**Background**

Panel builders fit motor starters on busbars by the dozen. Wiring each one inside the cabinet is slow, and changing one means isolating the row. They need a plug-on busbar adapter with a 35 mm device rail: the starter is clipped on and wired at the bench, then the unit is put on the busbar by hand. We expect to sell 4,000 a year as a middle-priced product. We are an electrical hardware firm with moulding, sheet metal, machining, pressing, wiring and assembly, and the usual suppliers of springs, fasteners, castings and plating.

**Goals**

- Carry a 4 kg starter, 170 mm high about its rail, its weight 60 mm in front of the rail.
- When its buttons (left half, within 35 mm of the rail's middle) are pressed with 20 N, its back, 5 mm behind the rail's front, yields 3 mm at most behind them.
- Fit by hand with under 150 N; release without tools with under 20 N; stay on under a 100 N pull at the lower edge.
- Allow other rail heights.
- Reach terminals 120 mm above the body, through one 6 x 4 mm opening per pole.

**Constraints**

- Mount: earthed omega rail, 75 mm over the lips, 2 mm thick, 15 mm deep.
- Busbar in its middle, face 2.5 mm in front of the lips. Four horizontal bars, neutral uppermost, 12 mm apart, 3 mm thick, start 1.5 mm behind the face. Their rows are open lengthwise, 11 mm high between 1 mm ribs; plugs sit on an 18 mm grid. Confirm on a sample before tooling.
- At most 108 mm wide and 850 g; device rail's front within 60 mm of the lips.
- Three phases and neutral, 400 V, 50 A continuous in a 40 °C cabinet, losing at most 12 W; let-through 200,000 A²s.
- Insulation 690 V: clearance 8 mm, creepage 11 mm. IP20 when mounted and wired.
- Plugged off load on a live busbar; earth connects first and parts last.
- Device rail to EN 60715, 35 x 15.

The designer's answer:

**What the cabinet asks of the unit**

Sizes are in mm, measured from the plate's front face and lower edge. The starter's weight acts 60 in front of a rail that itself stands out from the lips. With the rail's front 51 ahead of the lips, 40 N acts on an arm of 111. Over the 75 between the lips that is 40 x 111 / 75 = 59 N, pulling at the upper lip and pressing on the lower one. Gravity therefore holds the unit in, and a latch only has to resist a pull. A 100 N pull at the lower edge turns the unit about the upper lip, 174 up, and puts 100 x 174 / 75 = 232 N on the latch.

**Swinging in instead of pushing straight on**

A contact jaw that presses with 14 N and opens on a 35° flare needs about 15 N of push at a friction of 0.2, so a two-jaw clip needs 29 N. Eight clips pushed on together take about 235 N, which is over the limit.

I hang the unit on the upper lip with its foot 32° out and swing it in. The poles then enter one after another, neutral first, and the lower edge is a long lever. The last pair sits 55.5 below the hooks, so it costs 2 x 29 x 55.5 / 174 = 19 N at the lower edge. With the other jaws sliding and the latch being pushed aside, I expect about 60 N.

**Two plugs share each pole**

One plug with one thick lead per pole has fewer parts, but if its contact went bad, no second one could take over the pole. Two plugs also halve the current in each clip and quarter its heating in a fault.

Each pole therefore has two plugs, 54 apart (three grid steps), and two 4 mm² XLPE leads joined in a twin ferrule. The losses are:

- Leads: about 0.2 m each, 1 mΩ warm, 0.65 W at 25 A, or 5 W for eight.
- Clips: about 0.5 W, where phosphor bronze would lose 2.6 W.
- Contacts: about 1 W.

That makes about 7 W. One plug with a single 4 mm² lead at 50 A would double all three, to over 13 W, and pass the 12 W.

**A folded steel frame**

A moulded frame would need a large tool for 4,000 a year and a separate earth path. Zinc-plated DC01 sheet is frame and earth in one. I use 2 thick; a third millimetre on the 106 x 190 front alone adds 158 g and takes the unit from 750 to over 900 g.

The two side flanges carry the hooks. Their slots are 2.4 wide for the 2 lip and flare at 30° so that the plate can tilt. Each hook is 7.6 wide at its root; half of the 59 N, 5 down, gives about 8 MPa. Noses 75.5 below the hook roots lie under the lower lip and stop the unit being lifted off.

The plate is pierced, lanced, tapped and blanked in a die, then folded, and its shallow lug recesses are milled. Forms drawn from the sheet all point to the back. Collars lengthen the rail screws' threads from 2 to 2.9.

**The latch goes between the plugs**

A lever outside a flange would break the 108 limit, and only 4.2 is free between flange and plug, where the lever and its rivet's head need 4. Between the two plugs there is 14.4. A centre web stands there, spot-welded to the plate by four tabs, with the lever on its left face.

The lever turns on one shouldered rivet, while a second in a curved slot guides it and limits it to 11°. The spring (1 mm wire, 8 across) acts 24 from the pivot and the grip about 110 from it. The 37 N at full release becomes 37 x 24 / 110 = 8 N at the finger. A grip close to the spring would need the full 37 N. The unit then swings out in the direction of the same pull.

The catch overlaps the lower lip by 2.9 in height and stands about 1.3 behind it. Its face is nearly square to the line from the pivot, so a pull does not open the lever. The 232 N gives 18 MPa of shear in the rivet's 4 mm shank and, acting 1.25 from the web, about 46 MPa of bending. A sloping seat below the catch takes up the play.

**Clips, lanes and noses**

Each clip is a U of silver-plated, hardened chromium copper (CuCr1Zr), 5 wide and 1 thick, stamped. One bad contact leaves the whole fault to its twin, through a flat tail beside the spring, 3.9 x 1. At 200,000 A²s a tail of phosphor bronze would heat by about 460 K, melt the nylon and could start a fire. Chromium copper conducts five times as well, so a lone tail heats by 460 / 5 = 92 K, or about 120 K with the third that its resistance gains when hot.

A 3 mm bar spreads each jaw 0.72. Bronze would need 0.8 for 14 N, but chromium copper is stiffer, 128 against 115 GPa, and needs 0.8 x 115 / 128 = 0.72. At about 14 N the root sees about 280 MPa, more than half-hard copper bears, but not more than this alloy does.

The lead lies flat on the clip's tail, welded ultrasonically, as chromium copper conducts too well for resistance welding. If it left the clip straight forwards, a 6 mm weld, a bend with an inside radius of two lead diameters and the lead itself would need about 19 in front of the clip. There is 12, so the rail would stand about 58 from the lips, with little left of the 60.

The poles step 8 across for every 12 down, so each lead rises in its own lane beside the poles above it. Noses 9.9 high pass the 11 openings. Each plug floats 0.6 in height, and its flared mouths centre it on the bars.

Housing and cover are moulded in glass-filled, flame-retardant PA6, opened along the direction of plugging, and welded together ultrasonically. The cover's arms hang in notches in the plate's top edge, and its tongue snaps through a bridge lanced in the plate.

**Earth first, earth last**

The hooks touch the rail first, but a loose hook is no defined contact. A tinned bronze strip, 8 x 1, is screwed to the web and presses on the upper lip from hanging to lifting off, with about 18 N when home.

**Holding the starter steady**

The device rail is laser-cut and folded from 1.5 sheet. It sits 97 up, so the plate backs the starter by at least 93 each way. Behind the left half a moulded bar, 71 long, runs crosswise through the rail. Its face is 5.95 behind the rail's front, which leaves 0.95 to the starter's back. The bar can yield 1.65 before the plate stops it.

The bar moves with the rail: the plate has a slot for its peg at each row. The peg is 5 long, as slots of 8.3 in rows 10 apart would leave only 1.7 of sheet between them; slots of 5.3 leave 4.7. The bar covers the buttons' 35 each way, and at 80 long it would meet the plug's lug at the top row.

**Bought parts**

M4 x 6 hexagon screws with locking patches, twin ferrules and lead wire.

**Order of assembly**

1. Weld the web to the plate, then zinc-plate both.
2. Fit lever and spring, and set both rivets through the openings in the flanges.
3. Slide the bar through the rail and screw the rail on.
4. Weld leads to clips, load the housings, weld on the covers, crimp the ferrules.
5. Slide the plugs down until the tongues click, then screw on the earth spring.

**Check against the brief**

- Width: met, 106 of 108. Rail to lips: met, 51 of 60. Mass: met, about 750 g of 850.
- Starter: 59 N at the hooks is light; a load test is due. Backing: met with the rail 97 up, 93 and 97 for the starter's 85.
- Yield under the buttons: met at six of the eight rail heights, 0.95 + 1.65 = 2.6 at most, under the 3. At the two lowest, 8 and 27 up, it is missed: the bar reaches past the plate's lower edge, the model has nothing behind its end there, and its yield has to be tested. Before release the plate must reach down behind it, or these two rows must go.
- Push home: about 60 N, to be tested. Release: about 8 N at the grip, to be tested. Swinging out a 4 kg starter then takes 40 x 111 / 174 = 26 N at the lower edge for its weight alone, so a second hand must help at the starter. Whether the 20 N covers this swing too is a question for the buyer; if it does, it is missed, and the grip must reach further down.
- 100 N pull: to be tested. The lower edge may come out about 3 before the catch's face bears.
- Other rail heights: met, with seven spare rows. These have only 2 of thread, and in front of the plugs screws may be no longer than 8.
- Terminals: met. Leads reach over 130 above the body for the 120, and the crimped end is 4.8 x 2.4 for the 6 x 4 opening.
- 50 A at 40 °C and 12 W: about 7 W, to be tested.
- 200,000 A²s: to be tested. One bad contact overloads its twin, whose tail then heats by about 120 K in a fault. A run at 50 A with one plug dead must show whether a lone lead stands that too.
- Creepage and IP20: to be tested. Clearance: missed. From the neutral bar's top, 156 up, to the edge of flanges and web at 163.5 is only 7.5, or about 7.8 over a 1 mm rib, short of the 8. That edge must go up by at least 0.5.
- Earth sequence: to be tested on a gauge rail.
- Live, off-load plugging: to be tested. The adapter cannot break load, so the starter must be off first.
- Omega rail: met by the hooks and noses, 75.5 apart for the 75, with slots of 2.4 for the 2; the hooks reach 10 into the 15 of depth. Device rail: met, 35 over the lips and 15 deep.
- Busbar fit: to be tested. The noses must be tried on a sample before the moulds are cut.
- Middle price: not costed. Milling the recesses is an extra operation, and chromium copper costs more than bronze.

design.py (build123d, millimetres) builds the pieces and their assembly, and ends with product, the parts list, where each made piece names the folder of its shop programs. Its other words: bodies: what moves as one, the first standing still; joins: how the copies of a body hold; joints: a tree, each at 0 in the pose drawn; holds_by: the pair that keeps a setting, or hand, or load; stops: copies that meet at the end of a range; springs: their two ends; order: each copy with the way it comes from, and how far; show: about six seconds of the product at work; stands: false if it is held, hung or bolted down; mounted: what a wall, door or bench holds; set: formed after fitting; part_of: the larger machine; limbs: a latch, tab or flap that bends as part of its piece; carries: the load of its use; yearly: how many are made in a year; spec: the ratings, loads, sizes and flows of such a product; tools: tool points with their payload; harnesses: wires and cables with their ends, holds and runs, cut to length.

FILE: design.py
"""Plug-on busbar adapter, 50 A, three phases and neutral, with a 35 mm device rail."""
from math import atan2, cos, degrees, isclose, radians, sin, tan

from build123d import *

PLAY, RUN = 0.15, 0.3  # a side in fixed seats; where a moulding slides on steel

# Carrier plate: its front is y = 0
WIDTH, HEIGHT, DEPTH = 106, 190, 46
SHEET, BEND_R = 2, 1
MODULE = 54  # three 18 mm busbar positions
MODULE_X = (-MODULE / 2, MODULE / 2)
RAIL_Z = 97
THREAD, HOLE_SPAN, ROW_PITCH = 4, 35, 10  # all holes are tapped M4
COLUMNS = [x + side * HOLE_SPAN / 2 for x in MODULE_X for side in (-1, 1)]
ROWS = [z + k * ROW_PITCH for z, count in ((8, 1), (27, 4), (RAIL_Z, 1), (136.5, 2)) for k in range(count)]
RECESS_X, RECESS_W, RECESS_H, RECESS_D = (-14.3, 15.7), 11.5, 8, 0.5  # from the module's middle
RECESS_R = 1.6  # the cutter rounds their corners
THREAD_COLLAR = 0.9  # drawn collars lengthen the rail screws' threads
BRIDGE_L, BRIDGE_W, BRIDGE_H, BRIDGE_Z = 25, 8, 4.5, 106
SLOT_W, SLOT_L, NOTCH_D, TENON = 2.6, 5.3, 3, 5  # slots and notches locate web, support bar and plugs

# The mates: a 75 x 15 x 2 omega rail, and in its middle a busbar whose face stands 2.5 in front of the lips.
# Its four bars, 3 thick, begin 1.5 behind that face, in outlets 11 high between ribs 1 thick
OMEGA_H, BUS_Y, BUS_PITCH, BUS_T = 75, 33.5, 12, 3

# Flanges: the plate is hooked on 32 degrees out, clear of the busbar, and swung in. The right one mirrors the left
SEAT_Y, HOOK_Z, OMEGA_SPAN, LIP_SLOT = 36, 174, OMEGA_H + 0.5, 2.4
HOOK_L, HOOK_FLARE = 5, 30  # the flare lets the plate tilt
NOSE_Z = HOOK_Z - OMEGA_SPAN
GAP_Y, GAP_Z = 6, (105.5, 163.5)
WINDOW_Y, WINDOW_Z, WINDOW_R = (5, 25), (17, 70.5), 1
FLANGE = [  # y, z and radius of each corner
    (0, 0, 0), (SEAT_Y, 0, 2), (SEAT_Y, 70, 10), (DEPTH, 88, 6), (DEPTH, 93, 5),
    (SEAT_Y + LIP_SLOT, NOSE_Z, 1), (SEAT_Y, NOSE_Z, 0.3), (SEAT_Y, GAP_Z[0], 1), (GAP_Y, GAP_Z[0], 1),
    (GAP_Y, GAP_Z[1], 1), (SEAT_Y, GAP_Z[1], 1), (SEAT_Y, HOOK_Z, 0.3), (SEAT_Y + LIP_SLOT, HOOK_Z, 0.3),
    (SEAT_Y + LIP_SLOT + HOOK_L * tan(radians(HOOK_FLARE)), HOOK_Z - HOOK_L, 1),
    (DEPTH, HOOK_Z - HOOK_L, 1), (DEPTH, 182, 2), (19, HEIGHT, 5), (0, HEIGHT, 0)]

# Centre web below its top edge, and latch
WEB_X = MODULE - WIDTH / 2
WEB_FRONT, WEB_NECK, WEB_RELIEF = 7, 13, 0.5
TABS, TAB_L = ((17.5, 12), (77, 24), (122, 21), (171, 12)), 16  # height and width of each
PIVOT, GUIDE = Vector(13, 110.5), Vector(20, 63)  # y, z: the riveter passes the flanges' gaps and windows
BOSS_R, SWING, LATCHED, LEVER_PLAY = 7, 11, 3, 0.25
GRIP_Y, GRIP_Z, GRIP_L, GRIP_R = 38, (-7, 8), 22, 3
STEM_Y = (26, GRIP_Y - 2 * SHEET)
PLATE_Z, TOP_Z = -GRIP_Z[0], HEIGHT - GRIP_Z[0]  # the plate's edges in the product, whose lowest point is the grip
LEVER = [  # y, z and radius of each corner: stem, ramp, catch, seat, boss, guide
    (STEM_Y[0], GRIP_Z[0], 2), (STEM_Y[1], GRIP_Z[0], 0), (STEM_Y[1], GRIP_Z[1], 0), (36, 72, 10), (48, 90, 2), (48, 93, 2),
    (41.2, 103.3, 0.5), (40.5, 103.3, 0.5), (39.8, 100.9, 0.3), (34, 98, 2), (PIVOT.X, PIVOT.Y, 0), (7.5, 107, 0),
    (20, 88, 0), (13.5, 75, 0), (13.5, 57, 5), (STEM_Y[0], 40, 10)]
RIVET_HEAD, RIVET_SHOULDER, RIVET_TAIL = (9, 1.5), (5, SHEET + 2 * LEVER_PLAY), (6, 1.2)  # across, long
RIVET_D, RIVET_PLAY = 4, 0.2
SPRING_L, SPRING_D, SPRING_WIRE, SPRING_ARM, SPRING_LEAN, TANG = 15, 8, 1, 24, 35, 3
SPRING_TOP = Pos(PIVOT) * Rot(Z=SPRING_LEAN) * Pos(0, -SPRING_ARM)
SPRING_FOOT = SPRING_TOP * Pos(-SPRING_L, 0)

# Earth spring
EARTH_T, EARTH_R, EARTH_Z = 1, 2, (HOOK_Z - 9, HOOK_Z - 1)
EARTH_LINE = [(-EARTH_T / 2, SHEET + PLAY), (-EARTH_T / 2, 34.5), (-22, 37.4), (-26, 35.4)]  # heel, root, crown, tip
EARTH_SCREW, EARTH_EYE, EARTH_LEAN = Vector(27.5, 181), 8.6, 60

# Device rail: EN 60715 top hat, 35 x 15
RAIL_W, RAIL_TROUGH, RAIL_DEPTH, RAIL_T, RAIL_R, SCREW_HOLE = 35, 27, 15, 1.5, 1.25, 4.5

# Mouldings
WALL, BARB, CORNER, DRAFT, SHUT_OFF = 1.2, 0.8, 0.5, 0.6, 3

# Support bar
BAR_L, BAR_W, BAR_D = 71, 18.5, 7.4
BAR_Y = -RAIL_T - PLAY  # its back lies on the rail's floor, which leaves a device's hooks their room
PIP_W, PIP_H, PIP_D, PIP_Z = 6, 2.5, 0.6, 10.5
BAR_WINDOW, PIP_WINDOW = BAR_W + 2 * RUN, PIP_W + 1
PEG_Z = 25

# Plug: its origin is on the plate's top front edge, in the middle of the module
PLUG_FLOAT = 0.6  # it finds the bars' height within this play
LEAD_PITCH, LEAD_D, LEAD_Y, LEAD_SQUEEZE = 9, 4.2, 18, 0.3
LEAD_X = [-11.5 + k * LEAD_PITCH for k in range(4)]
POLE_PITCH, BUS_Z = 8, HOOK_Z - OMEGA_H / 2 - PLUG_FLOAT / 2 - HEIGHT
POLES = [(-13.5 + k * POLE_PITCH, BUS_Z - (k - 1.5) * BUS_PITCH) for k in range(4)]  # N, L1, L2, L3
PLUG_W, PLUG_Z = 39.6, (-79, -7.2)
COVER_Y, FLOOR_Y, SHOULDER_Y, TIP_Y, WELD_RIDGE = 7, 22, BUS_Y - 0.5, 41.5, 0.3
COVER_BACK = COVER_Y + WALL
RIM_Y = COVER_BACK + WELD_RIDGE
BARRIER, LANE_LEFT, LANE_RIGHT, LANE_TOP = 1, -18.1, 7.8, PLUG_Z[1] - 1.7  # the right side is taken from the pole
POCKET_W, POCKET_H = 6, BUS_PITCH - BARRIER
NOSE_W, NOSE_H, NOSE_WALL, MOUTH_H, MOUTH_Y = 7.8, 9.9, 1, BUS_T + 0.6, BUS_Y + 0.5
LUG_X, LUG_W, ARM_Y, ARM_H = (-10, 20), 2.2, (-2, 15.5), 4
RIB_X, COMB_X, COMB_TOP = (-7.8, 17.8), (-15, 2, 2 + LEAD_PITCH), 1.5
RELIEF_W, RELIEF_Z = LUG_W + 0.8, (PLUG_Z[1] - 0.4, 0.35 - NOTCH_D)
TONGUE_W, TONGUE_T, BARB_L = 15, 1.4, 3
TONGUE_BACK, TONGUE_TIP = BRIDGE_H - RUN, BRIDGE_Z - HEIGHT - BRIDGE_W / 2 - PLUG_FLOAT - BARB_L

# The plate's slots: for the web's tenon, the support bar's peg at each row and the plugs' arms
SLOTS = [(WEB_X + SHEET / 2, RAIL_Z), *[(MODULE_X[0], z + PEG_Z) for z in ROWS],
         *[(x + dx, HEIGHT - NOTCH_D + SLOT_L / 2) for x in MODULE_X for dx in LUG_X]]

# Contact clip
CLIP_T, CLIP_R, CLIP_W, EAR_X, EAR_H = 1, 2, 5, -4.2, 4
TAIL_X, TAIL_L, TIP_CUT = (3.5, 7.4), 10, 1
CLIP_BASE, JAW_L, JAW_ANGLE, FLARE_L, FLARE_ANGLE = 10.6, 17.8, 13.7, 2.2, 35
CLIP_Y = FLOOR_Y - CLIP_T / 2

# Twin ferrules: the middle of the collar's mouth, and the lean
COLLAR_L, COLLAR_BORE, SLEEVE_W, SLEEVE_T, SLEEVE_L = 15, 7, 4.8, 2.4, 12
FERRULES = [((-17, 7, 317), -19), ((-14, 16, 314), -19), ((-6, 25, 314), -24), ((2, 34, 314), -28)]

# The x that the leads are bent to at four heights: N, L1, L2, L3 of the left plug, then of the right
DRESS_Z, DRESS_SPREAD = (229, 251, 277, 298), (0.1, 0.4, 0.8, 1)
DRESS_X = [(-42, -42, -26, -14), (-34, -34, -19, -8), (-26, -26, -10, 0), (-17, -18, -2, 8),
           (14.5, 11, 0, -8), (23, 16.5, 5, -4.5), (31, 25.5, 13.5, 4), (40.5, 36, 24, 13.5)]
OVERBEND = (3, 0)  # the left leads spring back to a way this much shorter


def strip(points, radius, thickness):
    """The section of a bent strip, from its middle line and inside radius."""
    with BuildSketch(mode=Mode.PRIVATE) as section:
        with BuildLine():
            FilletPolyline(points, radius=radius + thickness / 2)
        trace(line_width=thickness)
    return section.sketch


def pad(x, z, y, draft=DRAFT, mode=Mode.ADD, radius=0):
    """A rectangle over the spans x and z, extruded with draft from y[0] to y[1]."""
    plane = Plane((sum(x) / 2, y[0], sum(z) / 2), x_dir=(1, 0, 0), z_dir=(0, y[1] - y[0], 0))
    with BuildSketch(plane, mode=Mode.PRIVATE) as outline:
        Rectangle(x[1] - x[0], z[1] - z[0])
        if radius:
            fillet(outline.vertices(), radius)
    extrude(outline.sketch, abs(y[1] - y[0]), taper=draft, mode=mode)


def span(middle, size):
    return middle - size / 2, middle + size / 2


def rounded_outline(corners):
    with BuildSketch(mode=Mode.PRIVATE) as outline:
        with BuildLine():
            FilletPolyline([corner[:2] for corner in corners], radius=[corner[2] for corner in corners], close=True)
        make_face()
    return outline.sketch


def on_web(point, x=WEB_X):
    return x, point.X, PLATE_Z + point.Y


def make_plate():
    side, mid = (WIDTH - SHEET) / 2, SHEET / 2
    with BuildPart() as plate:
        with BuildSketch():
            add(strip([(-side, DEPTH), (-side, mid), (side, mid), (side, DEPTH)], BEND_R, SHEET))
        extrude(amount=HEIGHT)
        with BuildSketch(Plane.YZ):
            add(rounded_outline(FLANGE))
            with Locations((WINDOW_Y[0], WINDOW_Z[0])):
                RectangleRounded(WINDOW_Y[1] - WINDOW_Y[0], WINDOW_Z[1] - WINDOW_Z[0], WINDOW_R, align=Align.MIN, mode=Mode.SUBTRACT)
        extrude(amount=WIDTH, both=True, mode=Mode.INTERSECT)
        with BuildSketch(Plane.XZ.offset(-SHEET)):
            with Locations([(x, RAIL_Z) for x in COLUMNS]):
                Circle((THREAD + SHEET) / 2)
        extrude(amount=-THREAD_COLLAR)
        with BuildSketch(Plane.XZ):
            with Locations([(x, z) for x in COLUMNS for z in ROWS]):
                Circle(THREAD / 2)
            with Locations([(x, BRIDGE_Z) for x in MODULE_X]):
                Rectangle(BRIDGE_L + SHEET, BRIDGE_W)
            with Locations(SLOTS):
                Rectangle(SLOT_W, SLOT_L)
        extrude(amount=-SHEET - THREAD_COLLAR, mode=Mode.SUBTRACT)
        # Lanced bridges take the plugs' tongues
        arch = [(BRIDGE_L / 2 - BRIDGE_H, mid + BRIDGE_H), (BRIDGE_L / 2, mid), (BRIDGE_L / 2 + mid, mid)]
        with BuildSketch(Plane.XY.offset(BRIDGE_Z)):
            with Locations([(x, 0) for x in MODULE_X]):
                add(strip([(-x, y) for x, y in reversed(arch)] + arch, 0.5, SHEET))
        extrude(amount=BRIDGE_W / 2, both=True)
        # Recesses for the plugs' lugs
        with BuildSketch(Plane.XZ):
            with Locations([(x + dx, HEIGHT) for x in MODULE_X for dx in RECESS_X]):
                RectangleRounded(RECESS_W, 2 * RECESS_H, RECESS_R)
        extrude(amount=-RECESS_D, mode=Mode.SUBTRACT)
    return plate.part


def web_outline():
    """A third flange, relieved round the omega rail's lips, with a tenon and a window for the latch spring"""
    with BuildSketch() as outline:
        add(rounded_outline(FLANGE))
        Rectangle(WEB_NECK, GAP_Z[1], align=Align.MIN)
        with Locations(PIVOT):
            Circle(BOSS_R)
        Rectangle(WEB_FRONT, HEIGHT, align=Align.MIN, mode=Mode.SUBTRACT)
        with Locations((PLAY, RAIL_Z)):
            Rectangle(WEB_FRONT, TENON, align=(Align.MIN, Align.CENTER))
        with Locations((SEAT_Y + LIP_SLOT / 2, HOOK_Z - OMEGA_SPAN / 2)):
            RectangleRounded(LIP_SLOT + 2 * WEB_RELIEF, OMEGA_SPAN + 2 * WEB_RELIEF, WEB_RELIEF, mode=Mode.SUBTRACT)
        with Locations(SPRING_FOOT):
            RectangleRounded(SPRING_L + 2 * TANG, SPRING_D + 3, 1, align=(Align.MIN, Align.CENTER), mode=Mode.SUBTRACT)
            RectangleRounded(2 * TANG, TANG, 1)
        with Locations(PIVOT, GUIDE):
            Circle((RIVET_D + RIVET_PLAY) / 2, mode=Mode.SUBTRACT)
    return outline.sketch


def make_web():
    mid = SHEET / 2
    with BuildPart() as web:
        extrude(Plane.YZ * web_outline(), SHEET)
        # Tabs, spot-welded to the plate
        for z, width in TABS:
            with BuildSketch(Plane.XY.offset(z)):
                add(strip([(mid, WEB_FRONT), (mid, SHEET + mid), (TAB_L, SHEET + mid)], BEND_R, SHEET))
            extrude(amount=width / 2, both=True)
        with Locations(Plane.YZ * Pos(EARTH_SCREW)):
            Hole(THREAD / 2)
    return web.part


def lever_outline():
    """The sloping seat presses the lower lip's rear corner; the catch above it faces the pivot, so a pull can't open it"""
    reach = GUIDE - PIVOT
    start, spare = degrees(atan2(reach.Y, reach.X)), degrees(RIVET_PLAY / reach.length)
    track = CenterArc(PIVOT, reach.length, start + spare, SWING - 2 * spare)
    with BuildSketch() as outline:
        add(rounded_outline(LEVER))
        with Locations(PIVOT):
            Circle(BOSS_R)
            Circle((RIVET_SHOULDER[0] + RIVET_PLAY) / 2, mode=Mode.SUBTRACT)
        SlotArc(track, RIVET_SHOULDER[0] + 2 * RIVET_PLAY, mode=Mode.SUBTRACT)
        with Locations(SPRING_TOP):
            RectangleRounded(2 * SPRING_L, SPRING_D + 4, 1, align=(Align.MAX, Align.CENTER), mode=Mode.SUBTRACT)
            RectangleRounded(2 * TANG, TANG, 1)
    return outline.sketch


def make_lever():
    mid = SHEET / 2
    with BuildPart() as lever:
        extrude(Plane.YZ * lever_outline(), -SHEET)
        # The grip stands out below the plate: a finger pulls it forward, which also swings the unit out
        with BuildSketch(Plane.XY.offset(GRIP_Z[0])):
            add(strip([(-mid, STEM_Y[1]), (-mid, GRIP_Y - mid), (-GRIP_L, GRIP_Y - mid)], BEND_R, SHEET))
        extrude(amount=GRIP_Z[1] - GRIP_Z[0])
        fillet(lever.edges().filter_by(Axis.Y).group_by(Axis.X)[0], GRIP_R)
    return lever.part


def earth_eye():
    """The eye's slanted arm joins the foot well before the root bend, so that the foot flexes too"""
    (bottom, top), heel = EARTH_Z, EARTH_LINE[0][1]
    arm = (EARTH_SCREW.Y - (bottom + top) / 2) / cos(radians(EARTH_LEAN))
    with BuildSketch() as eye:
        with Locations((heel, bottom)):
            Rectangle(EARTH_SCREW.X + EARTH_EYE / 2 - heel, top - bottom, align=Align.MIN)
        with Locations(Pos(EARTH_SCREW) * Rot(Z=-EARTH_LEAN)):
            Rectangle(EARTH_EYE, arm, align=(Align.CENTER, Align.MAX))
            Circle(EARTH_EYE / 2)
            Circle(SCREW_HOLE / 2, mode=Mode.SUBTRACT)
        fillet(eye.vertices().filter_by(lambda corner: isclose(corner.Y, top)).sort_by(Axis.X)[1:-1], EARTH_R)
    return eye.sketch


def make_earth_spring():
    """Drawn free, 1.8 into the upper lip's place: it presses from hooking on to lifting off, with about 20 N"""
    with BuildPart() as spring:
        with BuildSketch(Plane.XY.offset(EARTH_Z[0])):
            add(strip(EARTH_LINE, EARTH_R, EARTH_T))
        extrude(amount=EARTH_Z[1] - EARTH_Z[0])
        extrude(Plane.YZ * earth_eye(), -EARTH_T)
    return spring.part


def make_rivet(tail=RIVET_TAIL):
    """Shouldered guide rivet as set; the shoulder seats at z = 0"""
    with BuildPart() as rivet:
        z = -RIVET_SHOULDER[1] - RIVET_HEAD[1]
        for across, length in (RIVET_HEAD, RIVET_SHOULDER, (RIVET_D, SHEET), tail):
            with BuildSketch(Plane.XY.offset(z)):
                Circle(across / 2)
            extrude(amount=length)
            z += length
    return rivet.part


def make_spring():
    """The room that the fitted coil takes"""
    with BuildPart() as spring:
        with BuildSketch():
            Circle(SPRING_D / 2)
            Circle(SPRING_D / 2 - SPRING_WIRE, mode=Mode.SUBTRACT)
        extrude(amount=SPRING_L)
    return spring.part


def make_rail():
    floor, lip, web = -RAIL_T / 2, RAIL_T / 2 - RAIL_DEPTH, (RAIL_TROUGH - RAIL_T) / 2
    half = [(floor, web), (lip, web), (lip, RAIL_W / 2)]
    with BuildPart() as rail:
        with BuildSketch(Plane.YZ):
            add(strip([(y, -z) for y, z in reversed(half)] + half, RAIL_R, RAIL_T))
        extrude(amount=WIDTH / 2, both=True)
        with BuildSketch(Plane.XZ):
            with Locations([(x, 0) for x in COLUMNS]):
                Circle(SCREW_HOLE / 2)
        extrude(amount=RAIL_T, mode=Mode.SUBTRACT)
        # Each web has a window for the support bar and its pips, and a slit along the lip's bend
        face = BAR_Y - BAR_D - PLAY
        with BuildSketch(*[Plane.XY.offset(side * (RAIL_TROUGH - RAIL_T) / 2) for side in (-1, 1)]):
            with Locations((MODULE_X[0], 0)):
                Rectangle(BAR_WINDOW, -face, align=(Align.CENTER, Align.MAX))
                Rectangle(PIP_WINDOW, PIP_D - face, align=(Align.CENTER, Align.MAX))
            with Locations((MODULE_X[0], -RAIL_DEPTH)):
                Rectangle(BAR_WINDOW, RAIL_R + RAIL_T, align=(Align.CENTER, Align.MIN))
        extrude(amount=RAIL_R + RAIL_T / 2, both=True, mode=Mode.SUBTRACT)
    return rail.part


def make_screw():
    """ISO 4017 M4 x 6."""
    with BuildPart() as screw:
        with BuildSketch(Plane.XZ):
            Polygon((0, -6), (1.5, -6), (2, -5.5), (2, 0), (4.1, 0), (4.1, 2.4), (3.4, 2.8), (0, 2.8), align=None)
        revolve(axis=Axis.Z)
        with BuildSketch():
            RegularPolygon(3.5, 6, major_radius=False)
        extrude(amount=6, both=True, mode=Mode.INTERSECT)
    return screw.part


def bar_outside():
    with BuildPart() as outside:
        for width, depth in ((BAR_W, BAR_D - 2), (16, BAR_D - 1), (14, BAR_D)):  # stepped front edges
            pad(span(0, width), span(0, BAR_L), (0, -depth))
        for side in (-1, 1):
            pad(span(0, PIP_W), span(side * PIP_Z, PIP_H), (-BAR_D, -BAR_D - PIP_D))
    return outside.part


def make_bar():
    with BuildPart() as bar:
        add(bar_outside())
        for width, depth in ((BAR_W - 2 * WALL, BAR_D - 2), (12, BAR_D)):  # hollow back
            pad(span(0, width), span(0, BAR_L - 2 * WALL), (0, WALL - depth), mode=Mode.SUBTRACT, radius=CORNER)
        # A peg enters the plate as the rail is screwed on
        pad(span(0, WALL), span(PEG_Z, TENON), (WALL - BAR_D, SHEET - RUN - BAR_Y))
    return bar.part


def lane(pole, inset=0):
    """A pole's room: down beside the poles before it, then across beneath them"""
    x, z = POLES[pole]
    left, right, bottom, top = LANE_LEFT + inset, x + LANE_RIGHT - inset, z - POCKET_H / 2 + inset, LANE_TOP - inset
    side, roof = x + LANE_RIGHT - POLE_PITCH + BARRIER + inset, z + POCKET_H / 2 - inset
    with BuildSketch(mode=Mode.PRIVATE) as room:
        Polygon((left, bottom), (right, bottom), (right, top),
                *([(side, top), (side, roof), (left, roof)] if pole else [(left, top)]), align=None)
        fillet(room.vertices(), CORNER)
    return room.sketch


def housing_outside():
    """The plug's box, and for each pole a tower up to the busbar's face and a nose that enters the outlet"""
    with BuildPart() as outside:
        pad(span(0, PLUG_W), PLUG_Z, (RIM_Y, FLOOR_Y + WALL), SHUT_OFF)
        for x, z in POLES:
            pad(span(x, NOSE_W + 1), span(z, POCKET_H + 2 * WALL), (FLOOR_Y, SHOULDER_Y), radius=CORNER)
            pad(span(x, NOSE_W), span(z, NOSE_H), (SHOULDER_Y, TIP_Y), radius=CORNER + NOSE_WALL)
        chamfer(outside.edges().group_by(Axis.Y)[-1], 0.4)
        for x, z in POLES:
            pad(span(x, NOSE_W - 2 * NOSE_WALL), span(z, NOSE_H - 2 * NOSE_WALL), (SHOULDER_Y - WALL, TIP_Y), -DRAFT,
                Mode.SUBTRACT, CORNER)
        # The flared mouths ride on the bars before a jaw can reach its wall
        half = [(MOUTH_Y, MOUTH_H / 2), (TIP_Y - 2, MOUTH_H / 2 + 0.06), (TIP_Y, MOUTH_H / 2 + 1)]
        with BuildSketch(Plane.YZ):
            with Locations([(0, z) for _, z in POLES]):
                Polygon(*[(y, -z) for y, z in half], *reversed(half), align=None)
        extrude(amount=PLUG_W / 2, both=True, mode=Mode.SUBTRACT)
    return outside.part


def make_housing():
    with BuildPart() as housing:
        add(housing_outside())
        for pole, (x, z) in enumerate(POLES):  # a lane for each lead and a pocket for its clip
            extrude(Plane.XZ.offset(-RIM_Y) * lane(pole), FLOOR_Y - RIM_Y, dir=(0, 1, 0), taper=DRAFT, mode=Mode.SUBTRACT)
            pad(span(x, POCKET_W), span(z, POCKET_H), (RIM_Y, SHOULDER_Y - WALL), mode=Mode.SUBTRACT)
        # Notches grip the leads
        with BuildSketch(Plane.XY.offset(PLUG_Z[1])):
            with Locations([(x, LEAD_Y) for x in LEAD_X]):
                Circle(LEAD_D / 2)
                Trapezoid(LEAD_D + 0.2, LEAD_Y - RIM_Y, 90 - DRAFT, align=(Align.CENTER, Align.MAX))
        extrude(amount=-2.5, mode=Mode.SUBTRACT)
    return housing.part


def cover_reliefs():
    """The free room behind the lugs and behind the tongue."""
    with BuildPart() as reliefs:
        for x in LUG_X:
            pad(span(x, RELIEF_W), RELIEF_Z, (COVER_Y, RECESS_D - RUN), SHUT_OFF)
            pad(span(x, RELIEF_W), RELIEF_Z, (COVER_Y, LEAD_Y), -DRAFT)
        pad(span(0, TONGUE_W + 2), (TONGUE_TIP - 1, PLUG_Z[0]), (COVER_Y, TONGUE_BACK), SHUT_OFF)
    return reliefs.part


def make_cover():
    bottom, top = PLUG_Z
    sheet = (COVER_Y, COVER_BACK)
    with BuildPart() as cover:
        pad(span(0, PLUG_W), (bottom, -3.5), sheet, 0)
        # The neutral's collar, and a comb between the leads
        pad((COMB_X[0], RIB_X[0]), (top, COMB_TOP), sheet, 0)
        for x in COMB_X + RIB_X:
            pad(span(x, WALL), (top + 1.5, COMB_TOP), (COVER_Y, LEAD_Y + 1 if x in COMB_X else ARM_Y[1]))
        # Arms lie in the plate's notches and hook over its front; ribs beside them bear on its back
        for lug, rib in zip(LUG_X, RIB_X):
            pad(span(lug, LUG_W), (top, ARM_H), (COVER_Y, ARM_Y[0]))
            pad(span(lug, LUG_W), (-NOTCH_D, ARM_H), (COVER_Y, ARM_Y[1]))
            for y in (SHEET + RUN, ARM_Y[1]):
                pad(sorted((lug, rib)), (RELIEF_Z[1], 0), (COVER_Y, y))
            for z in ((-36, COMB_TOP), (bottom, bottom + 20)):
                pad(span(rib, WALL), z, (COVER_Y, SHEET))
        with BuildSketch(Plane.YZ.offset(LUG_X[0])):
            with Locations((COVER_Y, ARM_H / 2)):
                Circle(1.5)
        extrude(amount=LUG_X[1] - LUG_X[0])
        # Panels enter the lanes, pads press the leads, and each clip rocks on a post
        for pole, (x, z) in enumerate(POLES):
            extrude(Plane.XZ.offset(-COVER_BACK) * lane(pole, PLAY), -2 * WELD_RIDGE)
            pad(span(LEAD_X[pole], LEAD_D - PLAY), (LANE_TOP - PLAY, top), (COVER_BACK, LEAD_Y - LEAD_D / 2 + LEAD_SQUEEZE - WELD_RIDGE))
            pad(span(x, CLIP_W), span(z, 1.6), (COVER_BACK, FLOOR_Y - CLIP_T - WELD_RIDGE - PLAY))
        # A weld ridge under each wall, drawn before it melts and the plug closes by its height
        melt, foot = (COVER_BACK, RIM_Y), 2 * WELD_RIDGE
        for x, z in POLES:
            wall_x, wall_z = span(x + LANE_RIGHT + BARRIER / 2, foot), span(z - BUS_PITCH / 2, foot)
            pad(wall_x, (wall_z[0], LANE_TOP + BARRIER), melt, 30)
            pad((LANE_LEFT - BARRIER, wall_x[1]), wall_z, melt, 30)
        pad(span(LANE_LEFT - BARRIER / 2, foot), (wall_z[0], LANE_TOP + BARRIER), melt, 30)
        pad((LANE_LEFT - BARRIER, wall_x[1]), span(LANE_TOP + BARRIER / 2, foot), melt, 30)
        # The tongue slides in the plate's bridge; its barb snaps through and ends the float
        pad(span(0, TONGUE_W), (TONGUE_TIP, bottom + TONGUE_T), (COVER_Y, TONGUE_BACK - TONGUE_T))
        add(cover_reliefs(), mode=Mode.SUBTRACT)
        with BuildSketch(Plane.YZ):
            with Locations((TONGUE_BACK, TONGUE_TIP)):
                Polygon((0, 0.3), (BARB, BARB_L - 0.7), (BARB, BARB_L), (0, BARB_L), align=None)
        extrude(amount=5, both=True)
    return cover.part


def clip_line():
    """The middle line of one jaw, from the base to the flared tip."""
    pinch = (JAW_L * cos(radians(JAW_ANGLE)), CLIP_BASE / 2 - JAW_L * sin(radians(JAW_ANGLE)))
    tip = (pinch[0] + FLARE_L * cos(radians(FLARE_ANGLE)), pinch[1] + FLARE_L * sin(radians(FLARE_ANGLE)))
    return [(0, CLIP_BASE / 2), pinch, tip]


def make_clip():
    """Drawn free, 1.56 open: a 3 mm bar spreads each jaw 0.72, for about 14 N"""
    with BuildPart() as clip:
        with BuildSketch(Plane.YZ):
            add(strip([(y, -z) for y, z in reversed(clip_line())] + clip_line(), CLIP_R, CLIP_T))
        extrude(amount=CLIP_W / 2, both=True)
        chamfer(clip.edges().filter_by(lambda edge: isclose(edge.length, CLIP_T, abs_tol=0.01)), TIP_CUT)
        # An ear and a tail lie on the housing's floor; the lead is welded on the tail, clear of the spring
        with BuildSketch(Plane.XZ):
            Polygon((EAR_X, -EAR_H / 2), (TAIL_X[1], -EAR_H / 2), (TAIL_X[1], TAIL_L), (TAIL_X[0], TAIL_L),
                    (TAIL_X[0], EAR_H / 2), (EAR_X, EAR_H / 2), align=None)
        extrude(amount=CLIP_T / 2, both=True)
    return clip.part


def make_collar():
    with BuildPart() as collar:
        with BuildSketch() as mouth:
            RectangleRounded(11.5, 7.4, 3.4)
        extrude(amount=COLLAR_BORE)
        with BuildSketch(Plane.XY.offset(COLLAR_BORE)):
            add(mouth.sketch)
        with BuildSketch(Plane.XY.offset(COLLAR_L)):
            RectangleRounded(7.4, 7.4, 3.4)
        loft()
        with BuildSketch():
            SlotCenterToCenter(LEAD_D, LEAD_D + 0.6)
        extrude(amount=COLLAR_BORE, mode=Mode.SUBTRACT)
        add(make_sleeve(), mode=Mode.SUBTRACT)
    return collar.part


def make_sleeve():
    """The ferrule's tube, crimped flat on 8 mm2 of strands and drawn solid with them"""
    with BuildPart() as sleeve:
        with BuildSketch(Plane.XY.offset(COLLAR_BORE)):
            RectangleRounded(SLEEVE_W, SLEEVE_T, 0.5)
        extrude(amount=COLLAR_L - COLLAR_BORE + SLEEVE_L)
    return sleeve.part


if __name__ == "__main__":
    screw, rivet, housing, cover, clip = make_screw(), make_rivet(), make_housing(), make_cover(), make_clip()
    collar, sleeve = make_collar(), make_sleeve()
    ferrules = [Location(at, (0, lean, 0)) for at, lean in FERRULES]
    assembly = Compound(children=[
        Location((0, 0, PLATE_Z)) * make_plate(),  # Carrier plate-1
        Location((WEB_X, 0, PLATE_Z)) * make_web(),  # Centre web-1
        Location((WEB_X - LEVER_PLAY, 0, PLATE_Z)) * make_lever(),  # Latch lever-1
        Location(on_web(SPRING_FOOT.position), (SPRING_LEAN - 90, 0, 0)) * make_spring(),  # Latch spring-1
        *[Location(on_web(at), (0, 90, 0)) * rivet for at in (PIVOT, GUIDE)],  # Guide rivet
        Location((WEB_X, 0, PLATE_Z)) * make_earth_spring(),  # Earth spring-1
        Location(on_web(EARTH_SCREW, WEB_X - EARTH_T), (0, -90, 0)) * screw,  # Earth screw-1
        Location((0, 0, PLATE_Z + RAIL_Z)) * make_rail(),  # Device rail-1
        Location((MODULE_X[0], BAR_Y, PLATE_Z + RAIL_Z)) * make_bar(),  # Support bar-1
        *[Location((x, -RAIL_T, PLATE_Z + RAIL_Z), (90, 0, 15)) * screw for x in COLUMNS],  # Rail screw
        *[Location((x, 0, TOP_Z)) * housing for x in MODULE_X],  # Plug housing
        *[Location((x, 0, TOP_Z)) * cover for x in MODULE_X],  # Plug cover
        *[Location((x + dx, CLIP_Y, TOP_Z + dz)) * clip for x in MODULE_X for dx, dz in POLES],  # Contact clip
        *[place * sleeve for place in ferrules],  # Ferrule sleeve
        ferrules[0] * collar,  # Black ferrule collar-1
        *[place * collar for place in ferrules[1:]],  # Orange ferrule collar
    ])


def pole_harness(pole, net, colour):
    """Two leads of nearly equal length, one from each plug, that share a twin ferrule and 50 A."""
    mouth, lean = FERRULES[pole]
    ferrule = Plane(Location(mouth, (0, lean, 0)))
    grip_z, weld_z = TOP_Z + (PLUG_Z[1] + LANE_TOP) / 2, TOP_Z + POLES[pole][1] + TAIL_L - 3
    ends, holds, runs, wires = {}, {}, [], []
    for plug, name in enumerate(("left", "right")):
        x, tail_x, lead = MODULE_X[plug] + LEAD_X[pole], MODULE_X[plug] + POLES[pole][0] + sum(TAIL_X) / 2, 4 * plug + pole
        clip, grip, crimp = f"{name} clip", f"{name} grip", f"{name} crimp"
        entry, seat = (ferrule.from_local_coords(((plug - 0.5) * LEAD_D, 0, depth)) for depth in (-6, COLLAR_BORE))
        way = zip(DRESS_X[lead], [LEAD_Y + share * (mouth[1] - LEAD_Y) for share in DRESS_SPREAD], DRESS_Z)
        curve = Spline((x, LEAD_Y, TOP_Z + 6), *way, entry, tangents=((0, 0, 1), ferrule.z_dir))
        ends[clip] = {"on": f"Contact clip-{lead + 1}", "by": "weld", "at": [tail_x, FLOOR_Y - CLIP_T - LEAD_D / 2, weld_z], "out": [0, 0, 1]}
        ends[crimp] = {"on": f"Ferrule sleeve-{pole + 1}", "drawn": COLLARS[pole], "by": "ferrule", "at": seat,
                       "out": -ferrule.z_dir, "after": COLLARS[pole]}
        holds[grip] = {"by": f"Plug housing-{plug + 1}", "at": [x, LEAD_Y, grip_z], "along": [0, 0, 1],
                       "after": f"Plug cover-{plug + 1}"}
        free = round(curve.length + (curve @ 0).Z - grip_z + (seat - entry).length) - OVERBEND[plug]
        runs.append([clip, grip_z - weld_z - 1.5, grip, free, *[curve @ (k / 6) for k in range(6)], crimp])
        wires.append([net, f"{clip}.1", f"{crimp}.1", f"4 mm2 XLPE {colour}", 25])
    # Each lead is welded to its clip at the bench, and the two go into the housing together
    return {"name": f"Leads {net}", "after": "Contact clip-8", "ends": ends, "holds": holds, "runs": runs, "wires": wires}


COVERS, HOUSINGS, CLIPS, SLEEVES = ([f"{name}-{n + 1}" for n in range(count)] for name, count in (
    ("Plug cover", 2), ("Plug housing", 2), ("Contact clip", 8), ("Ferrule sleeve", 4)))
COLLARS = ["Black ferrule collar-1"] + [f"Orange ferrule collar-{n}" for n in (1, 2, 3)]
SPRING_WAY = Vector(0, cos(radians(SPRING_LEAN)), sin(radians(SPRING_LEAN)))
FERRULE = "twin wire-end ferrule 2 x 4 mm2"
product = {
    "name": "Plug-on busbar adapter with DIN rail, 50 A",
    "yearly": 4000,
    "pieces": {
        "Carrier plate": {"folder": "carrier_plate", "material": "steel DC01", "finish": "zinc steel"},
        "Centre web": {"folder": "centre_web", "material": "steel DC01", "finish": "zinc steel"},
        "Latch lever": {"folder": "latch_lever", "material": "steel DC01", "finish": "zinc steel"},
        "Latch spring": {"folder": "latch_spring", "material": "stainless steel 304", "finish": "stainless steel"},
        "Guide rivet": {"folder": "guide_rivet", "material": "cold-heading steel C10C", "finish": "zinc steel", "set": True},
        "Device rail": {"folder": "device_rail", "material": "steel DC01", "finish": "zinc steel"},
        "Support bar": {"folder": "support_bar", "material": "PA6 V0", "finish": "#b9b9ab plastic"},
        "Plug housing": {"folder": "plug_housing", "material": "PA6-GF30 V0", "finish": "black plastic"},
        "Plug cover": {"folder": "plug_cover", "material": "PA6-GF30 V0", "finish": "black plastic"},
        "Contact clip": {"folder": "contact_clip", "material": "copper CuCr1Zr", "finish": "silver"},
        "Earth spring": {"folder": "earth_spring", "material": "phosphor bronze", "finish": "tin"},
        "Rail screw": {"bought": "ISO4017 M4x6"},  # all screws have a locking patch against the starter's shocks
        "Earth screw": {"bought": "ISO4017 M4x6"},
        "Ferrule sleeve": {"bought": FERRULE, "material": "copper", "finish": "tin", "grams": 1.5},
        "Black ferrule collar": {"bought": FERRULE, "material": "PP", "finish": "black plastic", "grams": 0.4},
        "Orange ferrule collar": {"bought": FERRULE, "material": "PP", "finish": "#f0921e plastic", "grams": 0.4}},
    "bodies": {"frame": ["Carrier plate-1"], "lever": ["Latch lever-1"],
               **{f"plug {n + 1}": [COVERS[n], HOUSINGS[n], *CLIPS[4 * n:4 * n + 4]] for n in (0, 1)}},
    "joins": [["Centre web-1", "Carrier plate-1", "weld"],  # six spot welds
              *[[f"Guide rivet-{n}", "Centre web-1", "stake"] for n in (1, 2)],
              *[[*pair, "weld"] for pair in zip(COVERS, HOUSINGS)]],  # ultrasonic
    "joints": [{"name": "latch", "type": "hinge", "on": "frame", "moves": "lever",
                "at": on_web(PIVOT, WEB_X - LEVER_PLAY - SHEET / 2), "axis": [-1, 0, 0], "range": [0, SWING]},
               *[{"name": f"float {n}", "type": "slide", "on": "frame", "moves": f"plug {n}", "at": [x, SHEET, PLATE_Z + BRIDGE_Z],
                  "axis": [0, 0, 1], "range": [0, PLUG_FLOAT], "holds_by": "load"}  # the bars centre the plug by its mouths
                 for n, x in enumerate(MODULE_X, 1)]],
    "limbs": [{"name": f"tongue {n}", "of": copy,
               "at": [MODULE_X[n - 1], TONGUE_BACK - TONGUE_T / 2, TOP_Z + PLUG_Z[0] - 0.5],
               "box": [[-TONGUE_W, SHEET, TONGUE_TIP - 1], [TONGUE_W, COVER_Y - 1, PLUG_Z[0] - 0.5]],
               "axis": [-1, 0, 0], "range": [0, 3.5]} for n, copy in enumerate(COVERS, 1)],
    "stops": [*[{"joint": "latch", "at": at, "between": ["Latch lever-1", "Guide rivet-2"]} for at in (0, SWING)],
              *[{"joint": f"float {n}", "at": at, "between": [copy if at == 0 else f"tongue {n}", "Carrier plate-1"]}
                for n, copy in enumerate(COVERS, 1) for at in (0, PLUG_FLOAT)]],
    "springs": [{"copy": "Latch spring-1", "from": ["frame", on_web(SPRING_FOOT.position)],
                 "to": ["lever", on_web(SPRING_TOP.position)]}],
    "harnesses": [pole_harness(0, "N", "white"), *[pole_harness(n, f"L{n}", "black") for n in (1, 2, 3)]],
    "order": [{"put": ["Carrier plate-1"]},
              {"put": ["Centre web-1"], "from": [0, 1, 0], "travel": 50},
              {"group": "latch", "steps": [{"put": ["Latch lever-1"]},
                                           {"put": ["Latch spring-1"], "from": -SPRING_WAY, "travel": 30}]},
              {"put": ["@latch"], "path": [SPRING_WAY * (TANG + 0.5), [-10, 0, 0], [0, 50, 0]]},
              {"put": ["Guide rivet-1", "Guide rivet-2"], "from": [-1, 0, 0], "travel": 65},
              {"group": "rail", "steps": [{"put": ["Device rail-1"]},
                                          {"put": ["Support bar-1"], "from": [0, 0, 1], "travel": 65}]},
              {"put": ["@rail"], "from": [0, -1, 0], "travel": 20},
              {"put": [f"Rail screw-{n}" for n in (1, 2, 3, 4)], "from": [0, -1, 0], "travel": 30},
              {"group": "plugs", "steps": [
                  {"put": HOUSINGS},
                  {"put": CLIPS, "from": [0, -1, 0], "travel": 35},
                  {"put": COVERS, "from": [0, -1, 0], "travel": 15},
                  *[{"put": pair, "from": [0, 0, 1], "travel": 40} for pair in zip(SLEEVES, COLLARS)]]},
              {"put": ["@plugs"], "from": [0, 0, 1], "travel": 100},
              {"put": ["Earth spring-1"], "from": [0, 1, 0], "travel": 50},
              {"put": ["Earth screw-1"], "path": [[-8, 0, 0], [0, 30, 0]]}],
    "show": [{"move": {"float 1": PLUG_FLOAT / 2, "float 2": PLUG_FLOAT / 2}, "seconds": 1},
             {"move": {"latch": SWING - 1}, "seconds": 1.5}, {"move": {"latch": LATCHED}, "seconds": 0.5},
             {"move": {"latch": SWING}, "seconds": 1.5},
             {"move": {"latch": 0, "float 1": 0, "float 2": 0}, "seconds": 1.5}],
    "carries": [{"on": ["Device rail-1"], "newtons": 50}],
    # The unit hangs in a cabinet, and is IP20 only once it is mounted and wired
    "stands": False, "mounted": ["Carrier plate-1"], "part_of": "control cabinet busbar system",
    "spec": {"mates": [["Device rail-1", "DIN rail"], ["Carrier plate-1", "omega rail 75"], ["Plug housing-1", "busbar outlet 18"]],
             # The pull swings the lower edge out about the hooks: L3, L2, L1 and N part in turn, earth as the plate is lifted off
             "swap": {"pull": [0, -1, 0], "grip": "Carrier plate-1", "release": "latch", "live": True, "tools": False},
             "volts": 690, "amps": 50, "hz": 50, "ka": 4.5, "watts_lost": 7, "ip": 20, "grams": 750,
             "size": [WIDTH, 63, None]},
}
